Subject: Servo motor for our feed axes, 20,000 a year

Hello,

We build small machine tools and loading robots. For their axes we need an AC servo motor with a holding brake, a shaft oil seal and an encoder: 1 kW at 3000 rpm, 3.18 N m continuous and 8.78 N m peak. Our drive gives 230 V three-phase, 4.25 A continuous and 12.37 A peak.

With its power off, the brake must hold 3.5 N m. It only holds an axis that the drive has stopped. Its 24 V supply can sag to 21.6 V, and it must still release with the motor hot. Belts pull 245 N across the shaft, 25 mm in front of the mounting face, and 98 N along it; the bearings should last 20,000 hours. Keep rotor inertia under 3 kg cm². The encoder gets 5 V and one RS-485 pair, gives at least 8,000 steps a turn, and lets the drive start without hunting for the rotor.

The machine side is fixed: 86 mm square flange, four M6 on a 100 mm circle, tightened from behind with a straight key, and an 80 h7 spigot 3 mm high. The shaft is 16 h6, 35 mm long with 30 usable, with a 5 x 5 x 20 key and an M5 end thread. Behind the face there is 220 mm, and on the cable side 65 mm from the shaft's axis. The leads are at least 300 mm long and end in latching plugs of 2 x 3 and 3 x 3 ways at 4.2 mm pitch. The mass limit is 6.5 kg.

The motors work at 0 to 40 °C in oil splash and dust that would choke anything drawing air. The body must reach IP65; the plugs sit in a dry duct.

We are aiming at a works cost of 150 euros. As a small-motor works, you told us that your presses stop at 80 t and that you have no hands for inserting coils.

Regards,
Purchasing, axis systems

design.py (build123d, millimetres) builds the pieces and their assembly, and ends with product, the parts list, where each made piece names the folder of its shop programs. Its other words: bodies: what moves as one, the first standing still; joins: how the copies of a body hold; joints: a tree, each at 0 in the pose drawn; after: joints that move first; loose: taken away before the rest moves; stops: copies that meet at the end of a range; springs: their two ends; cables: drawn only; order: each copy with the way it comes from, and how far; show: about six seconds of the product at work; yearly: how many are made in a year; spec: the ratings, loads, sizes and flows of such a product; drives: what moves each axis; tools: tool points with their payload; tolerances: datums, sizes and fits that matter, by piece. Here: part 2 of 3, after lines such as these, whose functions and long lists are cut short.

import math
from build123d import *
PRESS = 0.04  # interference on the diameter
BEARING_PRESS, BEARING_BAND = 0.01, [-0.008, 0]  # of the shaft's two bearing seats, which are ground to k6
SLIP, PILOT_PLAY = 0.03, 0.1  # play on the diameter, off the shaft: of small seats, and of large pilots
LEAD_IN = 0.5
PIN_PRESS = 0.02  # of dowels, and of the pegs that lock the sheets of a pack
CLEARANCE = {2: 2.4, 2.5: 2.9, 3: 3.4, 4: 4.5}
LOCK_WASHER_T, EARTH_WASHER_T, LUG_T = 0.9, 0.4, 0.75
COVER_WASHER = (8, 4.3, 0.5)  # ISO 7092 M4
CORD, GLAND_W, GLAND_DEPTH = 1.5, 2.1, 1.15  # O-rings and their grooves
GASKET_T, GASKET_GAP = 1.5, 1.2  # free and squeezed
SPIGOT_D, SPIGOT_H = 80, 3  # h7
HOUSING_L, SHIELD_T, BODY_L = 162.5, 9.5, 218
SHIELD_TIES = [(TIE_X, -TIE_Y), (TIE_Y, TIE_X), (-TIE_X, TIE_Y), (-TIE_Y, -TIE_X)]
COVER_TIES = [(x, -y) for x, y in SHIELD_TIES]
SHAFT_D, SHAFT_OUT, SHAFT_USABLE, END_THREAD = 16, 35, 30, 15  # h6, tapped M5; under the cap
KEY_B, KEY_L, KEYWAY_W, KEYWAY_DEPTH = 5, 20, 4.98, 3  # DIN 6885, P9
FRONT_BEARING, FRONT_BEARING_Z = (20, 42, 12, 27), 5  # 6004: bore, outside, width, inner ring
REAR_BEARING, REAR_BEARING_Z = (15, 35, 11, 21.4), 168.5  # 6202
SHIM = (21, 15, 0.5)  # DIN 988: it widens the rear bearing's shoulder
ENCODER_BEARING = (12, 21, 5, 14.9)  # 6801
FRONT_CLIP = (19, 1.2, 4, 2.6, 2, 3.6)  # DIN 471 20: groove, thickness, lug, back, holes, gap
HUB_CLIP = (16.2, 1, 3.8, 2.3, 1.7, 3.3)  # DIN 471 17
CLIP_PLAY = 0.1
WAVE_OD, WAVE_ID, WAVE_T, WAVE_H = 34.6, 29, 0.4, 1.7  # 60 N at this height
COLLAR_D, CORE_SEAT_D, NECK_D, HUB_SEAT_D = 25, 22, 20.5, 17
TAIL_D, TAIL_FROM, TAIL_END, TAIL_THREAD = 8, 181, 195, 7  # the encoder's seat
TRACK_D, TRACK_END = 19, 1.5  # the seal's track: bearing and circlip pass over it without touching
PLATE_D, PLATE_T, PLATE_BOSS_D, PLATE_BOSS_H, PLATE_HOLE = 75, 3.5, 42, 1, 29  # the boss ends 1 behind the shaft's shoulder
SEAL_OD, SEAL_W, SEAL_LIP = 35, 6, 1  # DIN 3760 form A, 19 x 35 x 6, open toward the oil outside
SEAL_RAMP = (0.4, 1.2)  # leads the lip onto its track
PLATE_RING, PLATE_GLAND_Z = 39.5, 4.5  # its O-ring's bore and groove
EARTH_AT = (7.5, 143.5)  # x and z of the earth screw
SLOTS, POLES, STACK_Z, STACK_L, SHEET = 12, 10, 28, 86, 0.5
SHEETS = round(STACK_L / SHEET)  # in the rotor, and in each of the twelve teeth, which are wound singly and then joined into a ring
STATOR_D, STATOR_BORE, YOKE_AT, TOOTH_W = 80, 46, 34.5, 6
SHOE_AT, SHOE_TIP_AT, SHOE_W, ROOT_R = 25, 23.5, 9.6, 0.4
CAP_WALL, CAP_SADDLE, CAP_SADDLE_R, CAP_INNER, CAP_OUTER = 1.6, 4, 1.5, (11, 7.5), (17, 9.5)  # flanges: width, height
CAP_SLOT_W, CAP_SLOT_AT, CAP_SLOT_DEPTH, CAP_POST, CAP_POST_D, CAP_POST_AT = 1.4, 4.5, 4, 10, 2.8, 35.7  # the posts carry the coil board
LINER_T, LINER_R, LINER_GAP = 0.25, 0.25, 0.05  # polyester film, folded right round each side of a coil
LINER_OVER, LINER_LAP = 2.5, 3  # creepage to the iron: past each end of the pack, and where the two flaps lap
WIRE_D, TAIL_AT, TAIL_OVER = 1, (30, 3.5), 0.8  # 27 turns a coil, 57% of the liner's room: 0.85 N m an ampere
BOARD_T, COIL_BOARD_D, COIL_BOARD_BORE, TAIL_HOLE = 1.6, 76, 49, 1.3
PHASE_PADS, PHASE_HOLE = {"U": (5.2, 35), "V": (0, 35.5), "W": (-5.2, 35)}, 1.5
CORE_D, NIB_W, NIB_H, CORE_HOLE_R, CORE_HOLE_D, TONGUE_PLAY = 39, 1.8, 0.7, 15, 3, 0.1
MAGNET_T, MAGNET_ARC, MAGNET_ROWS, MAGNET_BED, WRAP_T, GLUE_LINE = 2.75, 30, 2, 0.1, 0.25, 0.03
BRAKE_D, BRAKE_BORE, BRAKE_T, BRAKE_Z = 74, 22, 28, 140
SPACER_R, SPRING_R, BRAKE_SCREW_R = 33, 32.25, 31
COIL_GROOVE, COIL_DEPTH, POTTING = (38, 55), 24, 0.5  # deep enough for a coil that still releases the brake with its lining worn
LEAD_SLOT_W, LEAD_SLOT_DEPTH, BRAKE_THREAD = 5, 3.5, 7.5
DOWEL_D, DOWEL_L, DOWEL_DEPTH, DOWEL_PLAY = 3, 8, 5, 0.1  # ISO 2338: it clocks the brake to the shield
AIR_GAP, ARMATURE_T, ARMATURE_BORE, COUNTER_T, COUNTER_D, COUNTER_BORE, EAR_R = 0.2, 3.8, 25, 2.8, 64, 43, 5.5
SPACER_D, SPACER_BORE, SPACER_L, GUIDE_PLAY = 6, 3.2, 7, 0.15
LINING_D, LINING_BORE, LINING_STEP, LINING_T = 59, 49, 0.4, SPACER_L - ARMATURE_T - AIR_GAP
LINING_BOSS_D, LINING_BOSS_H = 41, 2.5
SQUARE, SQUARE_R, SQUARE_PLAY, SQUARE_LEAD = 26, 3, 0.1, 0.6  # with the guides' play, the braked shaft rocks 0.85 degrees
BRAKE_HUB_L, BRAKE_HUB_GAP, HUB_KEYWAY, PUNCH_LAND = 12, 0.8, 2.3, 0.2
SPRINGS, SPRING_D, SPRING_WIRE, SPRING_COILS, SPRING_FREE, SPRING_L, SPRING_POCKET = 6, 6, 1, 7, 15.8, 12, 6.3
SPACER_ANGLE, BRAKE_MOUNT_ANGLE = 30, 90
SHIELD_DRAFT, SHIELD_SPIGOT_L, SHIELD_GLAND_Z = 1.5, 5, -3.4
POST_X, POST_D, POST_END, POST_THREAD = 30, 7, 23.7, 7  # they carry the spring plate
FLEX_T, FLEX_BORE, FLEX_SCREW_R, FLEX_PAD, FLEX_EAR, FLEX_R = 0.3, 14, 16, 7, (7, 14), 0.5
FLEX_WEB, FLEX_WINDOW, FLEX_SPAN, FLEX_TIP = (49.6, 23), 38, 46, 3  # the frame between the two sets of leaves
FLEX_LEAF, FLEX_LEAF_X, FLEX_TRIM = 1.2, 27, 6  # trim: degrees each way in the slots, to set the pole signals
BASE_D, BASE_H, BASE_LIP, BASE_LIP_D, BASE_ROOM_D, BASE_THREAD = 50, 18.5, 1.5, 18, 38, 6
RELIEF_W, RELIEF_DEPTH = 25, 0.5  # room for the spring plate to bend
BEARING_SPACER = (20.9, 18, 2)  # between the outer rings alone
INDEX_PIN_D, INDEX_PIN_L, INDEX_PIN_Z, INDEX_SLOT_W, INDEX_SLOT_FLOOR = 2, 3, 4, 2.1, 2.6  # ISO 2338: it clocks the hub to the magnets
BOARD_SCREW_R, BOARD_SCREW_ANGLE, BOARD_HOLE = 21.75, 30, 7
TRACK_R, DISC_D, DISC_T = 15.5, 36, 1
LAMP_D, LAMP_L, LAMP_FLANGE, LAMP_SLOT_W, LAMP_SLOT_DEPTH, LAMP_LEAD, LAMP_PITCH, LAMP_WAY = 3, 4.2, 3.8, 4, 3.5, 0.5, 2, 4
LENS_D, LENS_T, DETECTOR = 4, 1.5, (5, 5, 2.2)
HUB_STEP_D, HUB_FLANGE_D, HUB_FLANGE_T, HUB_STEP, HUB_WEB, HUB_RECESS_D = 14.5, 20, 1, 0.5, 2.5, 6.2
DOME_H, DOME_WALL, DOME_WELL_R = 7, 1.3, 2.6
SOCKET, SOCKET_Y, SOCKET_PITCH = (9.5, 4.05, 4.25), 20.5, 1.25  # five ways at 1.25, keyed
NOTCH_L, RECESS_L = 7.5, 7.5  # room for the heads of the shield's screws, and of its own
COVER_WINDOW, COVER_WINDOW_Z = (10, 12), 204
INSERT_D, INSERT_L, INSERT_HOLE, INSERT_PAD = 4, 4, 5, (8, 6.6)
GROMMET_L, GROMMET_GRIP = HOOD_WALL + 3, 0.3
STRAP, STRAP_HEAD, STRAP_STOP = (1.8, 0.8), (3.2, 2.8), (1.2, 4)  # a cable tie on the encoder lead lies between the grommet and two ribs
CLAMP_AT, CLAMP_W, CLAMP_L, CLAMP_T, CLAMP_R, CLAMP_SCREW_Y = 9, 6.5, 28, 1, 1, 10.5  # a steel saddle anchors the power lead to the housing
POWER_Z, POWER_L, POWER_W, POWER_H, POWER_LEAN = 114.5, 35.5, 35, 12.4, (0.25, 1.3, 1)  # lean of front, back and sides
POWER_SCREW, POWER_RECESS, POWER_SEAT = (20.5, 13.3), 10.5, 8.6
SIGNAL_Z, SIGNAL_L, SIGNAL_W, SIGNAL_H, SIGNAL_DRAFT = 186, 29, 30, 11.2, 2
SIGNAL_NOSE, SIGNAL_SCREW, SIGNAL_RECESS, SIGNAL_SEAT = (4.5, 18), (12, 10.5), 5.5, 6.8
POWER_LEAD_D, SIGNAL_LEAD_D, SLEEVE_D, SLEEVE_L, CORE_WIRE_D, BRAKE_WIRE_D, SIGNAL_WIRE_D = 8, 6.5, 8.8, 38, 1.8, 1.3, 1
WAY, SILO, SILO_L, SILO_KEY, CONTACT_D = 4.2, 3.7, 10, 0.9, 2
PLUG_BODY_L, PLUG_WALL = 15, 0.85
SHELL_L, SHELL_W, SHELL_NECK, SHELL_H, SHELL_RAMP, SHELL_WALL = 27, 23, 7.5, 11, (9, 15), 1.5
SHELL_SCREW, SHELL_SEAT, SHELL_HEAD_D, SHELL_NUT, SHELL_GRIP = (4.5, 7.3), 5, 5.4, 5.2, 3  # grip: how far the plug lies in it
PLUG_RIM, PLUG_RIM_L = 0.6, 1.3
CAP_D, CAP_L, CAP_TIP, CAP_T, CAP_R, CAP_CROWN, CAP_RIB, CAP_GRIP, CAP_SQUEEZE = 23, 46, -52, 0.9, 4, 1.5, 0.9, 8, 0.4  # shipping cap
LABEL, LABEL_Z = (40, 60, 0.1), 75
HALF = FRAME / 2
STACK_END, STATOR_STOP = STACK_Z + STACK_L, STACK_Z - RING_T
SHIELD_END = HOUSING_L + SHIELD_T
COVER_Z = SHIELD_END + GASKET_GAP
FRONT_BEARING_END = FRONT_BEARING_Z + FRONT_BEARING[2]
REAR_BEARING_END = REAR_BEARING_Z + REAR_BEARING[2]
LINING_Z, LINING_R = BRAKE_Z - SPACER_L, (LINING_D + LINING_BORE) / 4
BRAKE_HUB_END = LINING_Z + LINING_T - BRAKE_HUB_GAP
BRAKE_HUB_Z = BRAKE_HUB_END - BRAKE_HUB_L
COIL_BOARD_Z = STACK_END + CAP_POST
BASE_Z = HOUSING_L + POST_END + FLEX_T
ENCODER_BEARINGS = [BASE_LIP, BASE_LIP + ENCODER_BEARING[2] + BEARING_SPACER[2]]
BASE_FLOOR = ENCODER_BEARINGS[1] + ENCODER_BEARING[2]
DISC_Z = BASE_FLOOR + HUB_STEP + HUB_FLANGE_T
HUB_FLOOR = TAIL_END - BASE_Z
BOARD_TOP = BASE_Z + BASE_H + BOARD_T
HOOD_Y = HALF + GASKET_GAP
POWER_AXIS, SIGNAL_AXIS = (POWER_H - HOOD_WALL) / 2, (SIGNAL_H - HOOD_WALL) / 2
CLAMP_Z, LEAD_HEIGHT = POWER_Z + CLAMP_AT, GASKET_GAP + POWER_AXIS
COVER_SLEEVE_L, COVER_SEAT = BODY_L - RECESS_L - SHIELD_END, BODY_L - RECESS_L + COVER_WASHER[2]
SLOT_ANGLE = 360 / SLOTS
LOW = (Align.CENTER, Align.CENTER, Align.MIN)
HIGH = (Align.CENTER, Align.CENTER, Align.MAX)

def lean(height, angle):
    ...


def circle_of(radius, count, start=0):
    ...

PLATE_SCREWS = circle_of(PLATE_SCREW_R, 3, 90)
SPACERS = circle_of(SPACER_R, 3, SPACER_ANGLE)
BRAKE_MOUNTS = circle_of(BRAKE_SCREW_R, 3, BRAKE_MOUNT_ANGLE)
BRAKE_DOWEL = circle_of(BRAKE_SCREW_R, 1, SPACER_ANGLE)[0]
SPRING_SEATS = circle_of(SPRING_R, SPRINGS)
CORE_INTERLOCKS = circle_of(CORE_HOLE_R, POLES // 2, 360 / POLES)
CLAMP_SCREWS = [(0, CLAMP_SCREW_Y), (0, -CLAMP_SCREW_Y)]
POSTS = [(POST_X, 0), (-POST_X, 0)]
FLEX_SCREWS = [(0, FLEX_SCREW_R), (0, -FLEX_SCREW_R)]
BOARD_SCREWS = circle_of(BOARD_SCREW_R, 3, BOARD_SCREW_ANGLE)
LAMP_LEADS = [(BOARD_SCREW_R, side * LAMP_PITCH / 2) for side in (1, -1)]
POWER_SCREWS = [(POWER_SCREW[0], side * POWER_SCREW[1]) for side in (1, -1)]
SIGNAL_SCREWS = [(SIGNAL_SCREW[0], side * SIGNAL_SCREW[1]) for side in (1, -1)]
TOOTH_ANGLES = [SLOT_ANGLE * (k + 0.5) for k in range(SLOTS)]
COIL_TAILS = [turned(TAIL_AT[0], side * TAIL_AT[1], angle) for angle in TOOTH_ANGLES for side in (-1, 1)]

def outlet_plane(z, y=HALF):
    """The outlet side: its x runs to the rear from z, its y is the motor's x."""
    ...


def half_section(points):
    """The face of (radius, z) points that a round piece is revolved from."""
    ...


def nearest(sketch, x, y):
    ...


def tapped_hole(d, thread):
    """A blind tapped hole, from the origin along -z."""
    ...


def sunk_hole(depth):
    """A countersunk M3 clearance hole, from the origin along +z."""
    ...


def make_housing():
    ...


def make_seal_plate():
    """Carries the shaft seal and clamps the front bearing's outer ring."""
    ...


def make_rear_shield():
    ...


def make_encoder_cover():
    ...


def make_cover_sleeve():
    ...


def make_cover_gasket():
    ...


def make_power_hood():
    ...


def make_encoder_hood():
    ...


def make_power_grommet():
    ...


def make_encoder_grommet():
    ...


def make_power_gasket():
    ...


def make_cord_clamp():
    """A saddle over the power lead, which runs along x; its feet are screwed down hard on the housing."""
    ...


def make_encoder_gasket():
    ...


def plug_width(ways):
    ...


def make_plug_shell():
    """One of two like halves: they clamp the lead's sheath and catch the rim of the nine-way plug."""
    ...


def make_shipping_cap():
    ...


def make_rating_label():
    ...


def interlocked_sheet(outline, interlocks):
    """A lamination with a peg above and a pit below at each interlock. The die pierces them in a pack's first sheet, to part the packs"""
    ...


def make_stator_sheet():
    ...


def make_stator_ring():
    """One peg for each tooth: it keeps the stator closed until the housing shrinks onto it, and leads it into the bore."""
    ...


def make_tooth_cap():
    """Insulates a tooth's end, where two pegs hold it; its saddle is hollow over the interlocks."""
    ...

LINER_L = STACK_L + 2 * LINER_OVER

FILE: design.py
COIL_LANE = 2 * (LINER_GAP + LINER_T)  # from the slot's middle to the wire: the two flaps


def slot_side(x, inset):
    """The point at x that lies so far from the slot's middle."""
    return x, lean(x, SLOT_ANGLE / 2) - inset / math.cos(math.radians(SLOT_ANGLE / 2))


def liner_line(inset=0):
    """The film's outside, or with an inset its inside: short flap, shoe, flank, yoke, long flap."""
    shoe, yoke, flank, tip = SHOE_AT + inset, YOKE_AT - inset, TOOTH_W / 2 + inset, SHOE_AT + 1
    skew = inset * math.sin(math.radians(SLOT_ANGLE / 2))
    short, long = LINER_GAP + inset, COIL_LANE - LINER_T + inset
    return [slot_side(tip + LINER_LAP + skew, short), slot_side(shoe, short), (shoe, flank), (yoke, flank), slot_side(yoke, long), slot_side(tip + skew, long)]


def make_slot_liner():
    """Lines one flank of a tooth; once the coil is wound, its flaps are folded over it, to shut it off from the iron and from the next phase."""
    outside, inside = liner_line(), liner_line(LINER_T)
    with BuildPart() as liner:
        with BuildSketch() as section:
            Polygon(*outside, *inside[::-1], align=None)
            for line, radius in ((inside, LINER_R), (outside, LINER_R + LINER_T)):
                fillet([nearest(section, *corner) for corner in line[1:-1]], radius)
        extrude(amount=LINER_L / 2, both=True)
    return liner.part


def make_stator_coil():
    """One tooth's winding, with its two tails for the coil board."""
    inner_w, inner_l, inner_r = TOOTH_W + 2 * LINER_T, STACK_L + 2 * CAP_SADDLE, CAP_SADDLE_R
    with BuildPart() as coil:
        for x in (SHOE_AT + LINER_T + LINER_R, YOKE_AT - LINER_T - LINER_R):
            build = slot_side(x, COIL_LANE)[1] - inner_w / 2
            with BuildSketch(Plane.YZ.offset(x)):
                RectangleRounded(inner_w + 2 * build, inner_l + 2 * build, inner_r + build)
        loft(ruled=True)
        with BuildSketch(Plane.YZ):
            RectangleRounded(inner_w, inner_l, inner_r)
        extrude(amount=YOKE_AT, mode=Mode.SUBTRACT)
        with Locations(*[(TAIL_AT[0], side * TAIL_AT[1], inner_l / 2) for side in (1, -1)]):
            Cylinder(WIRE_D / 2, CAP_POST - CAP_SADDLE + BOARD_T + TAIL_OVER, align=LOW)
    return coil.part


def make_coil_board():
    with BuildPart() as board:
        with BuildSketch():
            Circle(COIL_BOARD_D / 2)
            Circle(COIL_BOARD_BORE / 2, mode=Mode.SUBTRACT)
            with Locations(*COIL_TAILS):
                Circle(TAIL_HOLE / 2, mode=Mode.SUBTRACT)
            with Locations(*PHASE_PADS.values()):
                Circle(PHASE_HOLE / 2, mode=Mode.SUBTRACT)
        extrude(amount=BOARD_T)
    return board.part


# ================================================================ rotor
def shaft_steps():
    """Diameter, start and end of each length of the shaft."""
    ends = [(SHAFT_D, SHAFT_USABLE - SHAFT_OUT), (TRACK_D, TRACK_END), (FRONT_BEARING[0] + BEARING_PRESS, FRONT_BEARING_END), (COLLAR_D, STACK_Z), (CORE_SEAT_D + PRESS, STACK_END + 1),
            (NECK_D, BRAKE_HUB_Z), (HUB_SEAT_D - SLIP, REAR_BEARING_Z - SHIM[2]), (REAR_BEARING[0] + BEARING_PRESS, TAIL_FROM), (TAIL_D - SLIP, TAIL_END)]
    return [(d, start, end) for (d, end), start in zip(ends, [-SHAFT_OUT, *(z for _, z in ends)])]


def shaft_profile():
    """(radius, z) from the drive end to the tail, with a lead-in at every step."""
    steps, points = shaft_steps(), []
    for k, (d, start, end) in enumerate(steps):
        r, lead = d / 2, 0.3 if d in (CORE_SEAT_D + PRESS, HUB_SEAT_D - SLIP) else LEAD_IN
        rises, falls = k == 0 or steps[k - 1][0] < d, k == len(steps) - 1 or steps[k + 1][0] < d
        foot = TRACK_D / 2 if start == TRACK_END else r - lead  # the front seat's lead-in starts on the seal's track
        points += [(r - SEAL_RAMP[0], start), (r, start + SEAL_RAMP[1])] if k == 1 else [(foot, start), (r, start + lead)] if rises else [(r, start)]
        points += [(r, end - lead), (r - lead, end)] if falls else [(r, end)]
    return list(dict.fromkeys(points))


CLIP_GROOVES = [(FRONT_CLIP[0], FRONT_BEARING_Z - FRONT_CLIP[1] - CLIP_PLAY, FRONT_CLIP[1] + CLIP_PLAY), (HUB_CLIP[0], BRAKE_HUB_END, HUB_CLIP[1] + CLIP_PLAY)]
KEY_Z = KEY_L / 2 - SHAFT_OUT
KEYWAYS = [  # floor, from, to: for the output key, the brake hub's key and the rotor sheets' tongues
    (SHAFT_D / 2 - KEYWAY_DEPTH, -SHAFT_OUT - KEY_B, KEY_L - SHAFT_OUT),
    (HUB_SEAT_D / 2 - KEYWAY_DEPTH, BRAKE_HUB_Z + 0.5, BRAKE_HUB_Z + 10.5),
    (COLLAR_D / 2 - KEYWAY_DEPTH, STACK_Z - KEY_B / 2, BRAKE_HUB_Z + KEY_B / 2),
]
INDEX_SLOT = (BASE_Z + INDEX_PIN_Z - INDEX_PIN_D, TAIL_END + INDEX_SLOT_W)  # for the encoder hub's pin, in line with the keyways


def make_shaft():
    with BuildPart() as shaft:
        revolve(half_section([(0, -SHAFT_OUT), *shaft_profile(), (0, TAIL_END)]), Axis.Z)
        for d, start, width in CLIP_GROOVES:
            with BuildSketch(Plane.XY.offset(start)):
                Circle(COLLAR_D / 2)
                Circle(d / 2, mode=Mode.SUBTRACT)
            extrude(amount=width, mode=Mode.SUBTRACT)
        for floor, start, end in KEYWAYS:
            with BuildSketch(Plane.YZ.offset(floor)):
                with Locations((0, (start + end) / 2)):
                    SlotOverall(end - start, KEYWAY_W, rotation=90)
            extrude(amount=2 * KEYWAY_DEPTH, mode=Mode.SUBTRACT)
        with BuildSketch(Plane.YZ.offset(INDEX_SLOT_FLOOR)):
            with Locations((0, sum(INDEX_SLOT) / 2)):
                SlotOverall(INDEX_SLOT[1] - INDEX_SLOT[0], INDEX_SLOT_W, rotation=90)
        extrude(amount=TAIL_D / 2, mode=Mode.SUBTRACT)
        with Locations((0, 0, -SHAFT_OUT)):
            add(tapped_hole(5, END_THREAD), rotation=(180, 0, 0), mode=Mode.SUBTRACT)
            Cone(3, 0, 3 * math.sqrt(3), align=LOW, mode=Mode.SUBTRACT)  # centre for grinding
        with Locations((0, 0, TAIL_END)):
            add(tapped_hole(3, TAIL_THREAD), mode=Mode.SUBTRACT)
            Cone(0, 2, 2 * math.sqrt(3), align=HIGH, mode=Mode.SUBTRACT)
    return shaft.part


def rotor_bore():
    """Its tongue lies in the shaft's keyway: it lines the sheets up and carries the torque."""
    with BuildSketch() as bore:
        Circle(CORE_SEAT_D / 2)
        with Locations((KEYWAYS[2][0] + TONGUE_PLAY, 0)):
            Rectangle(KEYWAY_DEPTH, KEY_B - TONGUE_PLAY, align=(Align.MIN, Align.CENTER), mode=Mode.SUBTRACT)
    return bore.sketch


def rotor_outline():
    with BuildSketch() as outline:
        Circle(CORE_D / 2)
        with PolarLocations(CORE_D / 2, POLES, 180 / POLES):
            RectangleRounded(2 * NIB_H, NIB_W, 0.3)  # they space the magnets
        add(rotor_bore(), mode=Mode.SUBTRACT)
        with PolarLocations(CORE_HOLE_R, POLES // 2):
            Circle(CORE_HOLE_D / 2, mode=Mode.SUBTRACT)  # they take the balancing putty, at both ends
    return outline.sketch


def make_rotor_sheet():
    return interlocked_sheet(rotor_outline(), CORE_INTERLOCKS)


def magnet_outline():
    with BuildSketch() as outline:
        Circle(CORE_D / 2 + MAGNET_T)
        Circle(CORE_D / 2 + MAGNET_BED, mode=Mode.SUBTRACT)
        Polygon((0, 0), (CORE_D, -lean(CORE_D, MAGNET_ARC / 2)), (CORE_D, lean(CORE_D, MAGNET_ARC / 2)), align=None, mode=Mode.INTERSECT)
    return outline.sketch


def make_magnet():
    with BuildPart() as magnet:
        extrude(magnet_outline(), amount=STACK_L / MAGNET_ROWS)
    return magnet.part


def make_magnet_adhesive():
    """The film under the magnets, and the beads that rise between them."""
    with BuildPart() as adhesive:
        with BuildSketch():
            Circle(CORE_D / 2 + 2 * NIB_H)
            Circle(CORE_D / 2, mode=Mode.SUBTRACT)
            add(rotor_outline(), mode=Mode.SUBTRACT)
            with PolarLocations(0, POLES):
                add(magnet_outline(), mode=Mode.SUBTRACT)
        extrude(amount=STACK_L)
    return adhesive.part


def tube(outside, bore, length):
    with BuildPart() as ring:
        with BuildSketch():
            Circle(outside / 2)
            Circle(bore / 2, mode=Mode.SUBTRACT)
        extrude(amount=length)
    return ring.part


def make_magnet_wrap():
    return tube(CORE_D + 2 * (MAGNET_T + WRAP_T), CORE_D + 2 * (MAGNET_T + GLUE_LINE), STACK_L)


# ================================================================ brake
BRAKE_R = (BRAKE_D - PILOT_PLAY) / 2


def lead_slot():
    with BuildSketch() as slot:
        with Locations((0, (COIL_GROOVE[1] + BRAKE_D) / 4)):
            Rectangle(LEAD_SLOT_W, (BRAKE_D - COIL_GROOVE[1]) / 2 + 2)
    return slot.sketch


def make_brake_body():
    """The magnet pot: its poles face the armature at z = 0."""
    with BuildPart() as body:
        revolve(half_section([(BRAKE_BORE / 2, 0), (BRAKE_R, 0), (BRAKE_R, BRAKE_T - LEAD_IN), (BRAKE_R - LEAD_IN, BRAKE_T), (BRAKE_BORE / 2, BRAKE_T)]), Axis.Z)
        add(tube(*COIL_GROOVE[::-1], COIL_DEPTH), mode=Mode.SUBTRACT)
        extrude(lead_slot(), amount=LEAD_SLOT_DEPTH, mode=Mode.SUBTRACT)
        with Locations(*SPRING_SEATS):
            Cylinder(SPRING_POCKET / 2, SPRING_L - AIR_GAP, align=LOW, mode=Mode.SUBTRACT)
        with Locations(*SPACERS):
            add(tapped_hole(3, BRAKE_THREAD), rotation=(180, 0, 0), mode=Mode.SUBTRACT)
        with Locations(*[(x, y, BRAKE_T) for x, y in BRAKE_MOUNTS]):
            add(tapped_hole(4, BRAKE_THREAD), mode=Mode.SUBTRACT)
        with Locations((*BRAKE_DOWEL, BRAKE_T)):
            Cylinder((DOWEL_D - PIN_PRESS) / 2, DOWEL_DEPTH + 0.5, align=HIGH, mode=Mode.SUBTRACT)
            Cylinder(DOWEL_D / 2 - 0.1, DOWEL_DEPTH + 1.5, align=HIGH, mode=Mode.SUBTRACT)
    return body.part


def make_brake_coil():
    with BuildPart() as coil:
        with Locations((0, 0, 2 * POTTING)):
            add(tube(COIL_GROOVE[1] - 2 * POTTING, COIL_GROOVE[0] + 2 * POTTING, COIL_DEPTH - 2 * POTTING))
    return coil.part


def make_potting():
    with BuildPart() as resin:
        with Locations((0, 0, POTTING / 2)):
            add(tube(*COIL_GROOVE[::-1], COIL_DEPTH - POTTING / 2))
        add(make_brake_coil(), mode=Mode.SUBTRACT)
        extrude(lead_slot(), amount=LEAD_SLOT_DEPTH, mode=Mode.SUBTRACT)
    return resin.part


def armature_outline():
    with BuildSketch() as outline:
        Circle(BRAKE_D / 2 - 0.5)
        with PolarLocations(SPACER_R + 3, 3, SPACER_ANGLE):
            SlotCenterToCenter(6, SPACER_D + GUIDE_PLAY, mode=Mode.SUBTRACT)  # it slides on the spacers, which take its torque
        Circle(ARMATURE_BORE / 2, mode=Mode.SUBTRACT)
    return outline.sketch


def make_armature():
    with BuildPart() as armature:
        extrude(armature_outline(), amount=ARMATURE_T)
    return armature.part


def counter_outline():
    with BuildSketch() as outline:
        Circle(COUNTER_D / 2)
        with PolarLocations(SPACER_R, 3, SPACER_ANGLE):
            Circle(EAR_R)
        fillet([v for v in outline.vertices() if abs(math.hypot(v.X, v.Y) - COUNTER_D / 2) < 0.01 and abs(v.Y) > 1], 2)
        Circle(COUNTER_BORE / 2, mode=Mode.SUBTRACT)
    return outline.sketch


def make_counter_plate():
    with BuildPart() as plate:
        extrude(counter_outline(), amount=COUNTER_T)
        with Locations(*SPACERS):
            add(sunk_hole(COUNTER_T), mode=Mode.SUBTRACT)
    return plate.part


def lining_back(stock=0):
    """(radius, z) over the disc's rim and back, from the rim's front edge to the axis."""
    outer, inner, top = LINING_D / 2, LINING_BORE / 2, LINING_T + stock
    return [(outer + lean(stock, 1.5), -stock), (outer - lean(top, 1.5), top), (inner + stock, top), (inner - LINING_STEP, LINING_T - LINING_STEP), (0, LINING_T - LINING_STEP)]


def make_friction_disc(stock=0):
    """Only its raised rim rubs; its boss leads it onto the hub. Stock is what the mould leaves on the rim's faces and in the square."""
    inner, boss, side, bevel = LINING_BORE / 2, LINING_BOSS_D / 2, SQUARE + SQUARE_PLAY, SQUARE_LEAD
    front = [(0, -LINING_BOSS_H), (boss - LINING_STEP, -LINING_BOSS_H), (boss, LINING_STEP), (inner - LINING_STEP, LINING_STEP), (inner + stock, -stock)]
    with BuildPart() as disc:
        revolve(half_section([*front, *lining_back(stock)]), Axis.Z)
        with BuildSketch(Plane.XY.offset(-LINING_BOSS_H)):
            RectangleRounded(side - stock, side - stock, SQUARE_R - stock / 2)
        extrude(amount=LINING_BOSS_H + LINING_T, taper=1 if stock else 0, mode=Mode.SUBTRACT)
        with BuildSketch(Plane.XY.offset(-LINING_BOSS_H)):
            RectangleRounded(side + 2 * bevel, side + 2 * bevel, SQUARE_R + bevel)
        extrude(amount=2 * bevel, taper=45, mode=Mode.SUBTRACT)
    return disc.part


def hub_bore(bore=HUB_SEAT_D):
    with BuildSketch() as hole:
        Circle(bore / 2)
        Rectangle(HUB_SEAT_D / 2 + HUB_KEYWAY, KEY_B, align=(Align.MIN, Align.CENTER))
    return hole.sketch


def make_brake_hub(stock=0):
    """Its bevelled nose finds the disc, and the bevel in its bore clears the shoulder's radius. Stock is what is ground off its bore and ends."""
    nose, mouth = SQUARE - 2 * PUNCH_LAND, HUB_SEAT_D / 2 + PUNCH_LAND / 2
    with BuildPart() as hub:
        with BuildSketch(Plane.XY.offset(-stock)):
            RectangleRounded(SQUARE, SQUARE, SQUARE_R, rotation=45)
        extrude(amount=BRAKE_HUB_L - SQUARE_LEAD + stock)
        with BuildSketch(Plane.XY.offset(BRAKE_HUB_L - SQUARE_LEAD)):
            RectangleRounded(nose, nose, SQUARE_R - PUNCH_LAND, rotation=45)
        extrude(amount=SQUARE_LEAD + stock, taper=45)
        extrude(hub_bore(HUB_SEAT_D - 2 * stock), amount=2 * BRAKE_HUB_L, both=True, mode=Mode.SUBTRACT)
        with Locations((0, 0, -stock)):
            Cone(mouth + LEAD_IN + stock, mouth, LEAD_IN + stock, align=LOW, mode=Mode.SUBTRACT)
    return hub.part


def make_brake_spring():
    return tube(SPRING_D, SPRING_D - 2 * SPRING_WIRE, SPRING_L)


# ================================================================ encoder
def flex_outline():
    """Four leaves along y run from the slotted ears to a stiff frame, and four along x from the frame to the encoder's pads."""
    leaf_out = FLEX_LEAF_X + FLEX_LEAF / 2
    with BuildSketch() as outline:
        Rectangle(*FLEX_WEB)
        for side in (1, -1):
            with Locations((side * (FLEX_WEB[0] + FLEX_WINDOW) / 4, 0)):
                Rectangle((FLEX_WEB[0] - FLEX_WINDOW) / 2, FLEX_SPAN)
            with Locations(*[(side * (FLEX_WINDOW / 2 + leaf_out) / 2, end * (FLEX_SPAN - FLEX_TIP) / 2) for end in (1, -1)]):
                Rectangle(leaf_out - FLEX_WINDOW / 2, FLEX_TIP)
            with Locations((side * FLEX_LEAF_X, 0)):
                Rectangle(FLEX_LEAF, FLEX_SPAN)
            with Locations((side * (leaf_out - FLEX_LEAF + FLEX_EAR[0] / 2), 0)):
                Rectangle(*FLEX_EAR)
        with Locations(*FLEX_SCREWS):
            Rectangle(FLEX_WINDOW, FLEX_LEAF)
            Rectangle(FLEX_PAD, FLEX_PAD - 1)
        fillet(outline.vertices(), FLEX_R)
        Circle(FLEX_BORE / 2, mode=Mode.SUBTRACT)
        for middle in (0, 180):
            with BuildLine(mode=Mode.PRIVATE) as way:
                CenterArc((0, 0), POST_X, middle - FLEX_TRIM, 2 * FLEX_TRIM)
            SlotArc(way.wire(), CLEARANCE[3], mode=Mode.SUBTRACT)
        with Locations(*FLEX_SCREWS):
            Circle(CLEARANCE[2.5] / 2, mode=Mode.SUBTRACT)
    return outline.sketch


def make_spring_plate():
    """Stiff against turning, soft along the shaft and across it: a run-out of 0.025 takes under 4 N."""
    with BuildPart() as plate:
        extrude(flex_outline(), amount=FLEX_T)
    return plate.part


BASE_SEAT_R = (ENCODER_BEARING[1] + GLUE_LINE) / 2  # the outer rings are bonded, with the spacer between them
BASE_BORE = [(BASE_ROOM_D / 2, BASE_H), (BASE_ROOM_D / 2, BASE_FLOOR), (BASE_SEAT_R + 0.3, BASE_FLOOR), (BASE_SEAT_R, BASE_FLOOR - 0.3),
             (BASE_SEAT_R, BASE_LIP), (BASE_LIP_D / 2, BASE_LIP), (BASE_LIP_D / 2, 0)]


def make_encoder_base():
    with BuildPart() as base:
        revolve(half_section([(BASE_D / 2, 0), (BASE_D / 2, BASE_H), *BASE_BORE]), Axis.Z)
        with BuildSketch():  # only two pads touch the spring plate
            Circle(BASE_D / 2 + 1)
            Rectangle(FLEX_PAD, BASE_D + 2, mode=Mode.SUBTRACT)
            Rectangle(BASE_D, RELIEF_W)
        extrude(amount=RELIEF_DEPTH, mode=Mode.SUBTRACT)
        with BuildSketch():
            with Locations(((TRACK_R + BOARD_SCREW_R) / 2, 0)):
                SlotCenterToCenter(BOARD_SCREW_R - TRACK_R, LAMP_SLOT_W)
        extrude(amount=LAMP_SLOT_DEPTH, mode=Mode.SUBTRACT)
        with Locations((TRACK_R, 0)):
            Cylinder(LAMP_D / 2 + 0.05, BASE_FLOOR, align=LOW, mode=Mode.SUBTRACT)
        with Locations((TRACK_R, 0, BASE_FLOOR)):
            Cylinder(LENS_D / 2 + 0.05, LENS_T, align=HIGH, mode=Mode.SUBTRACT)
        with Locations((BOARD_SCREW_R, 0)):
            Cylinder(LAMP_WAY / 2, BASE_H, align=LOW, mode=Mode.SUBTRACT)
        with Locations(*FLEX_SCREWS):
            add(tapped_hole(2.5, BASE_THREAD), rotation=(180, 0, 0), mode=Mode.SUBTRACT)
        with Locations(*[(x, y, BASE_H) for x, y in BOARD_SCREWS]):
            add(tapped_hole(2, BASE_THREAD), mode=Mode.SUBTRACT)
    return base.part


HUB_R, HUB_TOP = ENCODER_BEARING[0] / 2, DISC_Z + DISC_T + 0.5
HUB_SEATS = [(HUB_R - 0.3, 0), (HUB_R - GLUE_LINE / 2, 0.3), (HUB_R - GLUE_LINE / 2, ENCODER_BEARINGS[1] - 1), (HUB_R, ENCODER_BEARINGS[1] - 0.5), (HUB_R, BASE_FLOOR)]

HUB_NOSE = [*HUB_SEATS, (HUB_STEP_D / 2, BASE_FLOOR), (HUB_STEP_D / 2, BASE_FLOOR + HUB_STEP), (HUB_FLANGE_D / 2, BASE_FLOOR + HUB_STEP), (HUB_FLANGE_D / 2, DISC_Z)]
HUB_PILOT = [(HUB_R - GLUE_LINE, DISC_Z), (HUB_R - GLUE_LINE, HUB_TOP - 0.3), (HUB_R - 0.3, HUB_TOP)]


def make_encoder_hub():
    """A hollow shaft: its pin enters the slot in the motor shaft's tail, and one screw clamps its floor on the tail's end."""
    seat, hole = HUB_FLOOR + HUB_WEB, CLEARANCE[3] / 2
    with BuildPart() as hub:
        revolve(half_section([*HUB_NOSE, *HUB_PILOT, (HUB_RECESS_D / 2, HUB_TOP), (HUB_RECESS_D / 2, seat), (hole, seat), (hole, HUB_FLOOR),
                              (TAIL_D / 2, HUB_FLOOR), (TAIL_D / 2, 0.3), (TAIL_D / 2 + 0.3, 0)]), Axis.Z)
        with BuildSketch(Plane.YZ):
            with Locations((0, INDEX_PIN_Z)):
                Circle((INDEX_PIN_D - PIN_PRESS) / 2)
        extrude(amount=HUB_R, mode=Mode.SUBTRACT)
    return hub.part


def make_bearing_spacer():
    return tube(*BEARING_SPACER)


def make_encoder_board():
    with BuildPart() as board:
        with BuildSketch():
            Circle(BASE_D / 2)
            Circle(BOARD_HOLE / 2, mode=Mode.SUBTRACT)
            with Locations(*BOARD_SCREWS):
                Circle(1.1, mode=Mode.SUBTRACT)
            with Locations(*LAMP_LEADS):
                Circle(LAMP_LEAD / 2 + 0.1, mode=Mode.SUBTRACT)
        extrude(amount=BOARD_T)
    return board.part


def dome_wells(z, grow=0):
    with BuildSketch(Plane.XY.offset(z)) as wells:
        with PolarLocations(BOARD_SCREW_R + 3, 3, BOARD_SCREW_ANGLE):
            SlotCenterToCenter(6, 2 * (DOME_WELL_R + grow))
    return wells.sketch


def dome_outside():
    with BuildPart() as outside:
        Cone(BASE_D / 2, BASE_D / 2 - lean(DOME_H, 1.5), DOME_H, align=LOW)
        fillet(outside.edges().group_by(Axis.Z)[-1], 1)
        extrude(dome_wells(DOME_WALL), amount=DOME_H, taper=-1.5, mode=Mode.SUBTRACT)
    return outside.part


def make_encoder_cap():
    """Keeps dust off the board; three screws in its wells hold cap and board to the base."""
    with BuildPart() as room:
        Cone(BASE_D / 2 - DOME_WALL, BASE_D / 2 - DOME_WALL - lean(DOME_H - DOME_WALL, 1.5), DOME_H - DOME_WALL, align=LOW)
        extrude(dome_wells(0, DOME_WALL), amount=DOME_H, taper=-1.5, mode=Mode.SUBTRACT)
        with BuildSketch():
            with Locations((0, BASE_D / 2 - 1)):
                Rectangle(SOCKET[0] + 2, 8)
        extrude(amount=SOCKET[2] + 0.7, taper=3)  # door for the plug
    with BuildPart() as cap:
        add(dome_outside())
        add(room.part, mode=Mode.SUBTRACT)
        Cylinder(BOARD_HOLE / 2, DOME_H, align=LOW, mode=Mode.SUBTRACT)
        with Locations(*BOARD_SCREWS):
            Cylinder(CLEARANCE[2] / 2, DOME_WALL, align=LOW, mode=Mode.SUBTRACT)
    return cap.part


# ================================================================ bought parts
def make_lamp():
    """A 3 mm infrared lamp; its leads are bent round the disc's rim and up to the board. Their sleeves are left out"""
    low = LAMP_SLOT_DEPTH - 2
    with BuildPart() as lamp:
        with Locations((TRACK_R, 0, LAMP_SLOT_DEPTH)):
            Cylinder(LAMP_D / 2, LAMP_L, align=LOW)
            fillet(lamp.edges().group_by(Axis.Z)[-1], LAMP_D / 2 - 0.1)
            Cylinder(LAMP_FLANGE / 2, 1, align=HIGH)
        for x, y in LAMP_LEADS:
            with BuildLine() as path:
                FilletPolyline((TRACK_R, y, LAMP_SLOT_DEPTH - 0.5), (TRACK_R, y, low), (x, y, low), (x, y, BASE_H + BOARD_T + 0.8), radius=0.6)
            with BuildSketch(Plane.XY.offset(LAMP_SLOT_DEPTH - 0.5)):
                with Locations((TRACK_R, y)):
                    Circle(LAMP_LEAD / 2)
            sweep(path=path.line)
    return lamp.part


def make_lens():
    with BuildPart() as lens:
        with BuildSketch(Plane.XZ):
            with BuildLine():
                Polyline((0, LENS_T), (0, 0), (LENS_D / 2, 0), (LENS_D / 2, LENS_T - 0.7))
                TangentArc((0, LENS_T), (LENS_D / 2, LENS_T - 0.7), tangent=(1, 0))
            make_face()
        revolve(axis=Axis.Z)
    return lens.part


def make_detector():
    with BuildPart() as chip:
        Box(*DETECTOR, align=HIGH)
    return chip.part


SOCKET_MOUTH = (SOCKET[0] - 1.6, 3, SOCKET[2] - 1.4)


def make_board_socket():
    with BuildPart() as socket:
        Box(*SOCKET, align=LOW)
        with Locations((0, (SOCKET[1] - SOCKET_MOUTH[1]) / 2, SOCKET[2] / 2)):
            Box(*SOCKET_MOUTH, mode=Mode.SUBTRACT)
    return socket.part


def make_board_plug():
    with BuildPart() as plug:
        with Locations((0, SOCKET[1] / 2 - SOCKET_MOUTH[1], SOCKET[2] / 2)):
            Box(SOCKET_MOUTH[0] + PRESS, SOCKET_MOUTH[1] + 2.5, SOCKET_MOUTH[2], align=(Align.CENTER, Align.MIN, Align.CENTER))
    return plug.part


def latching_plug(columns, rows, rim):
    """A crimp plug along +z from its back, with its latch at +x: one silo a way, and every other silo keyed by two bevels."""
    wide, high = plug_width(columns), plug_width(rows)
    with BuildPart() as plug:
        Box(wide, high, PLUG_BODY_L, align=LOW)
        Box(wide + 2 * PLUG_RIM, high + 2 * PLUG_RIM, rim, align=LOW)
        with BuildSketch(Plane.XY.offset(PLUG_BODY_L)):
            with GridLocations(WAY, WAY, 1, rows - 1):
                Rectangle(wide + PLUG_RIM, PLUG_WALL)  # ribs between the rows
        extrude(amount=SHELL_GRIP + 0.5 - PLUG_BODY_L)
        with BuildSketch(Plane.XY.offset(PLUG_BODY_L)):
            for i in range(columns):
                for j in range(rows):
                    s, key = SILO / 2, SILO_KEY if (i + j) % 2 else 0.2
                    with Locations(((i - (columns - 1) / 2) * WAY, (j - (rows - 1) / 2) * WAY)):
                        Polygon((s, -s), (s, s), (key - s, s), (-s, s - key), (-s, key - s), (key - s, -s), align=None)
                        Circle(CONTACT_D / 2, mode=Mode.SUBTRACT)
        extrude(amount=SILO_L)
        with BuildSketch(Plane.XZ):
            x, z = wide / 2, PLUG_BODY_L
            Polygon((x, z - 4), (x + 2, z - 4), (x + 2.6, 4), (x + 4.2, 4), (x + 3.6, z + 4), (x + 2.8, z + 5.5), (x + 1, z + 4.5), (x + 1, z + 3),
                    (x + 2, z + 3), (x + 2, z - 2), (x, z - 2), align=None)
        extrude(amount=2.2, both=True)
    return plug.part


def make_earth_lug():
    with BuildPart() as lug:
        with BuildSketch():
            Circle(2.85)
            Rectangle(4.8, 2.8, align=(Align.MIN, Align.CENTER))
            Circle(1.6, mode=Mode.SUBTRACT)
        extrude(amount=LUG_T)
        with BuildSketch(Plane.YZ.offset(4.2)):
            with Locations((0, 1.7)):
                Circle(1.65)
                Circle(CORE_WIRE_D / 2, mode=Mode.SUBTRACT)
        extrude(amount=4.8)
    return lug.part


def cable_tie(lead):
    """Drawn tight round a lead that runs along x, its tail cut off."""
    with BuildPart() as tie:
        Cylinder(lead / 2 + STRAP[1], STRAP[0], rotation=(0, 90, 0))
        with Locations((0, (lead + STRAP_HEAD[1]) / 2, 0)):
            Box(*STRAP_HEAD, STRAP_HEAD[0])
        Cylinder(lead / 2 + 0.01, STRAP_HEAD[0], rotation=(0, 90, 0), mode=Mode.SUBTRACT)
    return tie.part


def inner_ring(bearing):
    return tube(bearing[3], bearing[0], bearing[2])


def outer_ring(bearing):
    return tube(bearing[1], bearing[3] + 0.2, bearing[2])


def make_shaft_seal():
    r, h, w = TRACK_D / 2, (SEAL_OD - TRACK_D) / 2, SEAL_W
    case = [(0.93, 0), (1, 0.1), (1, 0.9), (0.93, 1), (0.76, 1), (0.72, 0.95), (0.72, 0.28)]
    lip = [(0.3, 0.28), (0.25, 0.42), (0.3, 0.56), (0.3, 0.76), (0.36, 0.8), (0.36, 0.88), (0.3, 0.95), (0.23, 0.95), (-0.04, 0.76), (-0.04, 0.68), (0.205, 0.28), (0.22, 0)]  # it presses 0.25 into the shaft
    with BuildPart() as seal:
        revolve(half_section([*[(r + a * h, b * w) for a, b in case], *[(r + a * w, b * w) for a, b in lip]]), Axis.Z)
    return seal.part


def make_wave_washer():
    wave = (WAVE_H - WAVE_T) / 2
    rims = [Edge.make_spline([(x, y, wave + wave * math.cos(3 * math.atan2(y, x))) for x, y in circle_of(d / 2, 36)], periodic=True) for d in (WAVE_ID, WAVE_OD)]
    with BuildPart() as washer:
        extrude(Face.make_surface_from_curves(*rims), amount=WAVE_T, dir=(0, 0, 1))
    return washer.part


def circlip(groove, thickness, lug, back, hole, gap):
    inner, across = groove / 2, gap / 2 + hole
    with BuildPart() as ring:
        with BuildSketch():
            with Locations((0, 0.2 * back)):
                Circle(inner + 0.8 * back)
            with Locations((-across, -0.6 * inner), (across, -0.6 * inner)):
                Rectangle(2 * hole, inner + lug, align=(Align.CENTER, Align.MAX))
            Circle(inner + lug, mode=Mode.INTERSECT)
            Circle(inner, mode=Mode.SUBTRACT)
            Rectangle(gap, inner + 2 * lug, align=(Align.CENTER, Align.MAX), mode=Mode.SUBTRACT)
            down = math.sqrt((inner + lug - hole) ** 2 - across**2)
            with Locations((-across, -down), (across, -down)):
                Circle(hole / 2, mode=Mode.SUBTRACT)
        extrude(amount=thickness)
    return ring.part


def parallel_key(length, square_end=False):
    with BuildPart() as key:
        with BuildSketch():
            SlotOverall(length, KEY_B)
            if square_end:
                Rectangle(length / 2, KEY_B, align=(Align.MAX, Align.CENTER))
        extrude(amount=KEY_B)
        chamfer(key.edges().group_by(Axis.Z)[0] + key.edges().group_by(Axis.Z)[-1], 0.3)
    return key.part


def dowel(d, length):
    with BuildPart() as pin:
        Cylinder(d / 2, length, align=LOW)
        chamfer(pin.edges().filter_by(GeomType.CIRCLE), d / 10)
    return pin.part


def o_ring(bore):
    with BuildPart() as ring:
        Torus((bore + CORD) / 2, CORD / 2)
    return ring.part


def make_lock_washer():
    with BuildPart() as washer:
        add(tube(7.6, 4.1, LOCK_WASHER_T))
        Box(4, 0.3, 2 * LOCK_WASHER_T, align=(Align.MIN, Align.CENTER, Align.CENTER), mode=Mode.SUBTRACT)
    return washer.part


def make_earth_washer():
    """Its teeth bite through to bare metal."""
    with BuildPart() as washer:
        add(tube(6, 3.2, EARTH_WASHER_T))
        with PolarLocations(3, 9):
            Box(1.4, 0.3, 2 * EARTH_WASHER_T, mode=Mode.SUBTRACT)
    return washer.part


def cap_screw(d, length):
    head, key = {3: (5.5, 2.5), 4: (7, 3)}[d]
    with BuildPart() as screw:
        Cylinder(head / 2, d, align=LOW)
        chamfer(screw.edges().group_by(Axis.Z)[-1], d / 10)
        Cylinder(d / 2, length, align=HIGH)
        with BuildSketch(Plane.XY.offset(d)):
            RegularPolygon(key / 2, 6, major_radius=False)
        extrude(amount=-0.55 * d, mode=Mode.SUBTRACT)
    return screw.part


def pan_screw(d, length):
    head, high = {2: (4, 1.6), 2.5: (5, 2.1), 3: (5.6, 2.4)}[d]
    with BuildPart() as screw:
        Cylinder(head / 2, high, align=LOW)
        fillet(screw.edges().group_by(Axis.Z)[-1], high / 2)
        Cylinder(d / 2, length, align=HIGH)
        with BuildSketch(Plane.XY.offset(high)):
            Rectangle(d, d / 4)
            Rectangle(d / 4, d)
        extrude(amount=-high / 2, mode=Mode.SUBTRACT)
    return screw.part


def sunk_screw(length):
    with BuildPart() as screw:
        revolve(half_section([(0, 0), (3.36, 0), (1.5, -1.86), (1.5, -length), (0, -length)]), Axis.Z)
        with BuildSketch():
            RegularPolygon(1, 6, major_radius=False)
        extrude(amount=-1.1, mode=Mode.SUBTRACT)
    return screw.part


def make_shell_nut():
    with BuildPart() as nut:
        with BuildSketch():
            RegularPolygon(2.5, 6, major_radius=False)
            Circle(1.25, mode=Mode.SUBTRACT)
        extrude(amount=2)
    return nut.part


def make_insert():
    with BuildPart() as insert:
        Cylinder(INSERT_D / 2, INSERT_L, align=HIGH)
        Cylinder(1.5, INSERT_L, align=HIGH, mode=Mode.SUBTRACT)
    return insert.part


# ================================================================ places
MOTOR = Plane(origin=(0, 0, HALF), x_dir=(0, 0, 1), z_dir=(1, 0, 0)).location
FLIP = Rotation(180, 0, 0)
POWER_HOOD = MOTOR * outlet_plane(POWER_Z, HOOD_Y).location
SIGNAL_HOOD = MOTOR * outlet_plane(SIGNAL_Z, HOOD_Y).location
EARTH_LUG = MOTOR * outlet_plane(EARTH_AT[1]).location * Location((0, EARTH_AT[0], EARTH_WASHER_T), (0, 0, -90))
CORD_CLAMP = MOTOR * outlet_plane(CLAMP_Z).location
SHELL = Location((-63, 40, 13.7), (0, 0, 26)) * Rotation(-77, 0, 0)
SIGNAL_PLUG = SHELL * Plane(origin=(SHELL_L - SHELL_GRIP, 0, 0), x_dir=(0, 0, 1), z_dir=(1, 0, 0)).location
POWER_PLUG = Location((32, 60, 14), (0, 0, -5)) * Rotation(0, 52, 0)


def at(z, x=0, y=0, turn=0):
    return MOTOR * Location((x, y, z), (0, 0, turn))


def key_place(floor, z):
    return MOTOR * Plane(origin=(floor, 0, z), x_dir=(0, 0, 1), z_dir=(1, 0, 0)).location


if __name__ == "__main__":
    stator_sheet, rotor_sheet, tooth_cap, liner, coil, magnet = make_stator_sheet(), make_rotor_sheet(), make_tooth_cap(), make_slot_liner(), make_stator_coil(), make_magnet()
    spring, spacer, shell, nut, insert, washer = make_brake_spring(), tube(SPACER_D, SPACER_BORE, SPACER_L), make_plug_shell(), make_shell_nut(), make_insert(), make_lock_washer()
    stator_ring, small_inner, small_outer = make_stator_ring(), inner_ring(ENCODER_BEARING), outer_ring(ENCODER_BEARING)
    plate_screw, counter_screw, shield_screw, cover_screw, brake_screw = sunk_screw(10), sunk_screw(16), cap_screw(4, 20), cap_screw(4, 50), cap_screw(4, 10)
    flex_screw, post_screw, board_screw, shell_screw = pan_screw(2.5, 5), pan_screw(3, 6), pan_screw(2, 8), pan_screw(2.5, 12)
    power_screw, signal_screw, clamp_screw, sleeve, cover_washer = pan_screw(3, 14), pan_screw(3, 12), pan_screw(3, 5), make_cover_sleeve(), tube(*COVER_WASHER)
    assembly = Compound(children=[
        MOTOR * make_housing(),  # Housing-1
        *[at(STACK_Z + k * SHEET, turn=angle) * stator_sheet for angle in TOOTH_ANGLES for k in range(SHEETS)],  # Stator sheet
        *[at(z, turn=angle) * side * tooth_cap for z, side in ((STACK_Z, FLIP), (STACK_END, Location())) for angle in TOOTH_ANGLES],  # Tooth cap
        *[at(STACK_Z + STACK_L / 2, turn=angle) * side * liner for angle in TOOTH_ANGLES for side in (Location(), FLIP)],  # Slot liner
        *[at(STACK_Z + STACK_L / 2, turn=angle) * coil for angle in TOOTH_ANGLES],  # Stator coil
        *[at(z) * side * stator_ring for z, side in ((STACK_Z, FLIP), (STACK_END, Location()))],  # Stator ring
        at(COIL_BOARD_Z) * make_coil_board(),  # Coil board-1
        MOTOR * make_shaft(),  # Shaft-1
        *[at(STACK_Z + k * SHEET) * rotor_sheet for k in range(SHEETS)],  # Rotor sheet
        *[at(STACK_Z + row * STACK_L / MAGNET_ROWS, turn=k * 360 / POLES) * magnet for row in range(MAGNET_ROWS) for k in range(POLES)],  # Magnet
        at(STACK_Z) * make_magnet_adhesive(),  # Magnet adhesive-1
        at(STACK_Z) * make_magnet_wrap(),  # Magnet wrap-1
        key_place(KEYWAYS[0][0], KEY_Z) * parallel_key(KEY_L, square_end=True),  # Output key-1
        at(CAP_TIP + CAP_L) * FLIP * make_shipping_cap(),  # Shipping cap-1
        at(FRONT_BEARING_Z) * inner_ring(FRONT_BEARING),  # Front bearing inner-1
        at(FRONT_BEARING_Z) * outer_ring(FRONT_BEARING),  # Front bearing outer-1
        at(FRONT_BEARING_Z - FRONT_CLIP[1]) * circlip(*FRONT_CLIP),  # Bearing circlip-1
        at(-SPIGOT_H) * make_seal_plate(),  # Seal plate-1
        at(SEAL_LIP - PLATE_BOSS_H - SPIGOT_H + SEAL_W) * FLIP * make_shaft_seal(),  # Shaft seal-1
        at(PLATE_GLAND_Z + GLAND_W / 2 - SPIGOT_H) * o_ring(PLATE_RING),  # Plate O-ring-1
        *[at(-SPIGOT_H, x, y) * FLIP * plate_screw for x, y in PLATE_SCREWS],  # Plate screw
        key_place(KEYWAYS[1][0], sum(KEYWAYS[1][1:]) / 2) * parallel_key(KEYWAYS[1][2] - KEYWAYS[1][1]),  # Hub key-1
        at(BRAKE_HUB_Z) * make_brake_hub(),  # Brake hub-1
        at(BRAKE_HUB_END) * circlip(*HUB_CLIP),  # Hub circlip-1
        at(BRAKE_Z) * make_brake_body(),  # Brake body-1
        at(BRAKE_Z + BRAKE_T - DOWEL_DEPTH, *BRAKE_DOWEL) * dowel(DOWEL_D, DOWEL_L),  # Brake dowel-1
        at(BRAKE_Z) * make_brake_coil(),  # Brake coil-1
        at(BRAKE_Z) * make_potting(),  # Potting-1
        *[at(BRAKE_Z - AIR_GAP, x, y) * spring for x, y in SPRING_SEATS],  # Brake spring
        at(LINING_Z + LINING_T) * make_armature(),  # Armature-1
        at(LINING_Z, turn=45) * make_friction_disc(),  # Friction disc-1
        *[at(LINING_Z, x, y) * spacer for x, y in SPACERS],  # Spacer
        at(LINING_Z - COUNTER_T) * make_counter_plate(),  # Counter plate-1
        *[at(LINING_Z - COUNTER_T, x, y) * FLIP * counter_screw for x, y in SPACERS],  # Counter screw
        at(REAR_BEARING_Z - SHIM[2]) * tube(*SHIM),  # Bearing shim-1
        at(REAR_BEARING_Z) * inner_ring(REAR_BEARING),  # Rear bearing inner-1
        at(REAR_BEARING_Z) * outer_ring(REAR_BEARING),  # Rear bearing outer-1
        at(REAR_BEARING_END) * make_wave_washer(),  # Wave washer-1
        at(HOUSING_L) * make_rear_shield(),  # Rear shield-1
        at(HOUSING_L + SHIELD_GLAND_Z + GLAND_W / 2) * o_ring(78),  # Shield O-ring-1
        *[at(z, x, y) * washer for z, ties in ((SHIELD_END, SHIELD_TIES), (COVER_SEAT, COVER_TIES)) for x, y in ties],  # Lock washer
        *[at(SHIELD_END + LOCK_WASHER_T, x, y) * shield_screw for x, y in SHIELD_TIES],  # Shield screw
        *[at(SHIELD_END, x, y) * brake_screw for x, y in BRAKE_MOUNTS],  # Brake screw
        at(BASE_Z) * make_encoder_base(),  # Encoder base-1
        *[at(BASE_Z + z) * small_inner for z in ENCODER_BEARINGS],  # Encoder bearing inner
        *[at(BASE_Z + z) * small_outer for z in ENCODER_BEARINGS],  # Encoder bearing outer
        at(BASE_Z + BASE_LIP + ENCODER_BEARING[2]) * make_bearing_spacer(),  # Bearing spacer-1
        at(BASE_Z) * make_encoder_hub(),  # Encoder hub-1
        key_place(HUB_R - INDEX_PIN_L - 0.2, BASE_Z + INDEX_PIN_Z) * dowel(INDEX_PIN_D, INDEX_PIN_L),  # Index pin-1
        at(BASE_Z + DISC_Z) * tube(DISC_D, 2 * HUB_R, DISC_T),  # Code disc-1
        at(BASE_Z) * make_lamp(),  # Lamp-1
        at(BASE_Z + BASE_FLOOR - LENS_T, TRACK_R) * make_lens(),  # Lens-1
        at(BASE_Z + BASE_H) * make_encoder_board(),  # Encoder board-1
        at(BASE_Z + BASE_H, TRACK_R) * make_detector(),  # Detector-1
        at(BOARD_TOP, 0, SOCKET_Y) * make_board_socket(),  # Board socket-1
        at(BOARD_TOP, 0, SOCKET_Y) * make_board_plug(),  # Board plug-1
        at(BOARD_TOP) * make_encoder_cap(),  # Encoder cap-1
        *[at(BOARD_TOP + DOME_WALL, x, y) * board_screw for x, y in BOARD_SCREWS],  # Board screw
        at(BASE_Z - FLEX_T) * make_spring_plate(),  # Spring plate-1
        *[at(BASE_Z - FLEX_T, x, y) * FLIP * flex_screw for x, y in FLEX_SCREWS],  # Spring plate screw
        *[at(BASE_Z, x, y) * post_screw for x, y in POSTS],  # Post screw
        at(TAIL_END + HUB_WEB) * cap_screw(3, 8),  # Hub screw-1
        at(SHIELD_END) * make_cover_gasket(),  # Cover gasket-1
        at(COVER_Z) * make_encoder_cover(),  # Encoder cover-1
        *[SIGNAL_HOOD * Pos(x, y, -GASKET_GAP) * insert for x, y in SIGNAL_SCREWS],  # Insert
        *[at(SHIELD_END, x, y) * sleeve for x, y in COVER_TIES],  # Cover sleeve
        *[at(BODY_L - RECESS_L, x, y) * cover_washer for x, y in COVER_TIES],  # Cover washer
        *[at(COVER_SEAT + LOCK_WASHER_T, x, y) * cover_screw for x, y in COVER_TIES],  # Cover screw
        EARTH_LUG * Pos(0, 0, -EARTH_WASHER_T) * make_earth_washer(),  # Earth washer-1
        EARTH_LUG * make_earth_lug(),  # Earth lug-1
        EARTH_LUG * Pos(0, 0, LUG_T) * pan_screw(3, 5),  # Earth screw-1
        POWER_HOOD * Pos(0, 0, -GASKET_GAP) * make_power_gasket(),  # Power gasket-1
        POWER_HOOD * make_power_grommet(),  # Power grommet-1
        CORD_CLAMP * make_cord_clamp(),  # Cord clamp-1
        *[CORD_CLAMP * Pos(x, y, CLAMP_T) * clamp_screw for x, y in CLAMP_SCREWS],  # Clamp screw
        POWER_HOOD * make_power_hood(),  # Power hood-1
        *[POWER_HOOD * Pos(x, y, POWER_SEAT) * power_screw for x, y in POWER_SCREWS],  # Power hood screw
        SIGNAL_HOOD * Pos(0, 0, -GASKET_GAP) * make_encoder_gasket(),  # Encoder gasket-1
        SIGNAL_HOOD * make_encoder_grommet(),  # Encoder grommet-1
        SIGNAL_HOOD * Pos(GROMMET_L + STRAP_HEAD[0] / 2, 0, SIGNAL_AXIS) * Rotation(-25, 0, 0) * cable_tie(SIGNAL_LEAD_D),  # Encoder tie-1
        SIGNAL_HOOD * make_encoder_hood(),  # Encoder hood-1
        *[SIGNAL_HOOD * Pos(x, y, SIGNAL_SEAT) * signal_screw for x, y in SIGNAL_SCREWS],  # Encoder hood screw
        POWER_PLUG * latching_plug(2, 3, PLUG_RIM_L),  # Power plug-1
        SIGNAL_PLUG * latching_plug(3, 3, PLUG_RIM_L),  # Encoder plug-1
        *[SHELL * side * shell for side in (Location(), FLIP)],  # Plug shell
        *[SHELL * side * Pos(*SHELL_SCREW, SHELL_SEAT) * shell_screw for side in (Location(), FLIP)],  # Shell screw
        *[SHELL * side * Pos(SHELL_SCREW[0], -SHELL_SCREW[1], SHELL_SEAT) * nut for side in (Location(), FLIP)],  # Shell nut
        at(0, turn=180) * outlet_plane(LABEL_Z).location * make_rating_label(),  # Rating label-1
    ])


# ================================================================ the product
def copies(name, last, first=1):
    return [f"{name}-{k}" for k in range(first, last + 1)]


def point(place, x=0, y=0, z=0):
    return [round(v, 2) for v in (place * Pos(x, y, z)).position]


def way(place, x, y, z):
    return [round(v, 3) for v in ((place * Pos(x, y, z)).position - place.position).normalized()]


def knot(place, spot, heading):
    return ["frame", point(place, *spot), way(place, *heading)]


def laid(points, first, last):
    """A lead's way from one knot to another, smoothly through points."""
    spots = [first[1], *points, last[1]]
    return [first, *[["frame", list(b), list((Vector(*c) - Vector(*a)).normalized())] for a, b, c in zip(spots, spots[1:], spots[2:])], last]


def cable(d, colour, *knots):
    return {"d": d, "finish": f"{colour} plastic", "through": list(knots)}


POWER_WAY = [(102, -49.4, 43), (89, -49.5, 42), (64, -55, 36), (29, -69.5, 22), (-34, -83, 14), (-76.5, -74.5, 20), (-96, -43.5, 26), (-86, -6, 26), (-51, 25.5, 28)]
SIGNAL_WAY = [(168, -55.5, 33.5), (146, -61.7, 20), (92, -67.5, 22), (31, -70, 33), (-12, -67, 30), (-60, -57, 20), (-91.5, -41, 12), (-105.5, -9, 8), (-95, 20, 8)]
SLEEVE_END = Location((10, 62.5, 21), (0, 0, 30)) * Rotation(0, 8, 0)  # the cores leave the power lead's sheath here
POWER_CORES = {"U": "red", "V": "white", "W": "black", "earth": "green", "brake 1": "yellow", "brake 2": "blue"}
SIGNAL_CORES = {"5 V": "red", "0 V": "black", "A": "blue", "B": "white", "shield": "grey"}
IN_SHEATH = dict(zip(POWER_CORES, [(2.3, 0), (1.1, 2), (-1.1, 2), (-2.3, 0), (0.8, -2), (-0.8, -2)]))
POWER_PINS = {"U": 1, "V": 2, "earth": 3, "W": 4, "brake 1": 5, "brake 2": 6}  # as on the drive's cable; 4 to 6 lie under the latch
PLUG_WAYS = {name: (1 if pin > 3 else -1, 1 - (pin - 1) % 3) for name, pin in POWER_PINS.items()}
CROSSING = {"W": [point(SLEEVE_END, 14, -8, -7)]}  # behind the plug, it passes between the other cores
SHEATH_IN = GROMMET_L + STRAP_HEAD[0] + 2
SHEATH_Y, SHEATH_END = HOOD_Y + POWER_AXIS, CLAMP_Z + CLAMP_W / 2 + 2
EARTH_LOOP = [((-4, 50.5, 133.5), (-2, 1, 3)), ((-9, 49, 139), (-3, -1, 3)), ((-11.5, 48, 143), (0, -1, 3)), ((-8, 46, 145.5), (1, -0.3, 0))]  # it comes taut after all other cores
BRAKE_WAY = [((SHEATH_Y + 1, BRAKE_Z - 6.5), (-1, 2)), ((HALF - 1, BRAKE_Z), (-3, 2)), ((BRAKE_D / 2, BRAKE_Z + 1.8), (-1, 0)), ((COIL_GROOVE[1] / 2 - 2, BRAKE_Z + 2.2), (-1, 0))]  # (y, z) and heading
PLUG_Z, LOOP_Y, LOOP_Z = BOARD_TOP + SOCKET[2] / 2, (37.5, 30), 184  # the loop lets the cover come off far enough to reach the plug
SIGNAL_LOOP = [((HOOD_Y + SIGNAL_AXIS, COVER_WINDOW_Z - 4), (0, 1)), ((HALF, COVER_WINDOW_Z + 1.5), (-1, 0)), ((LOOP_Y[0], COVER_WINDOW_Z - 4), (0, -1)), ((LOOP_Y[0], LOOP_Z), (0, -1)),
               ((sum(LOOP_Y) / 2, LOOP_Z - 3.75), (-1, 0)), ((LOOP_Y[1], LOOP_Z), (0, 1)), ((LOOP_Y[1], PLUG_Z - 4), (0, 1)), ((LOOP_Y[1] - 4, PLUG_Z), (-1, 0)),
               ((SOCKET_Y + SOCKET[1] / 2 + 2.5, PLUG_Z), (-1, 0))]  # (y, z) and heading


def core_d(name):
    return BRAKE_WIRE_D if name.startswith("brake") else CORE_WIRE_D
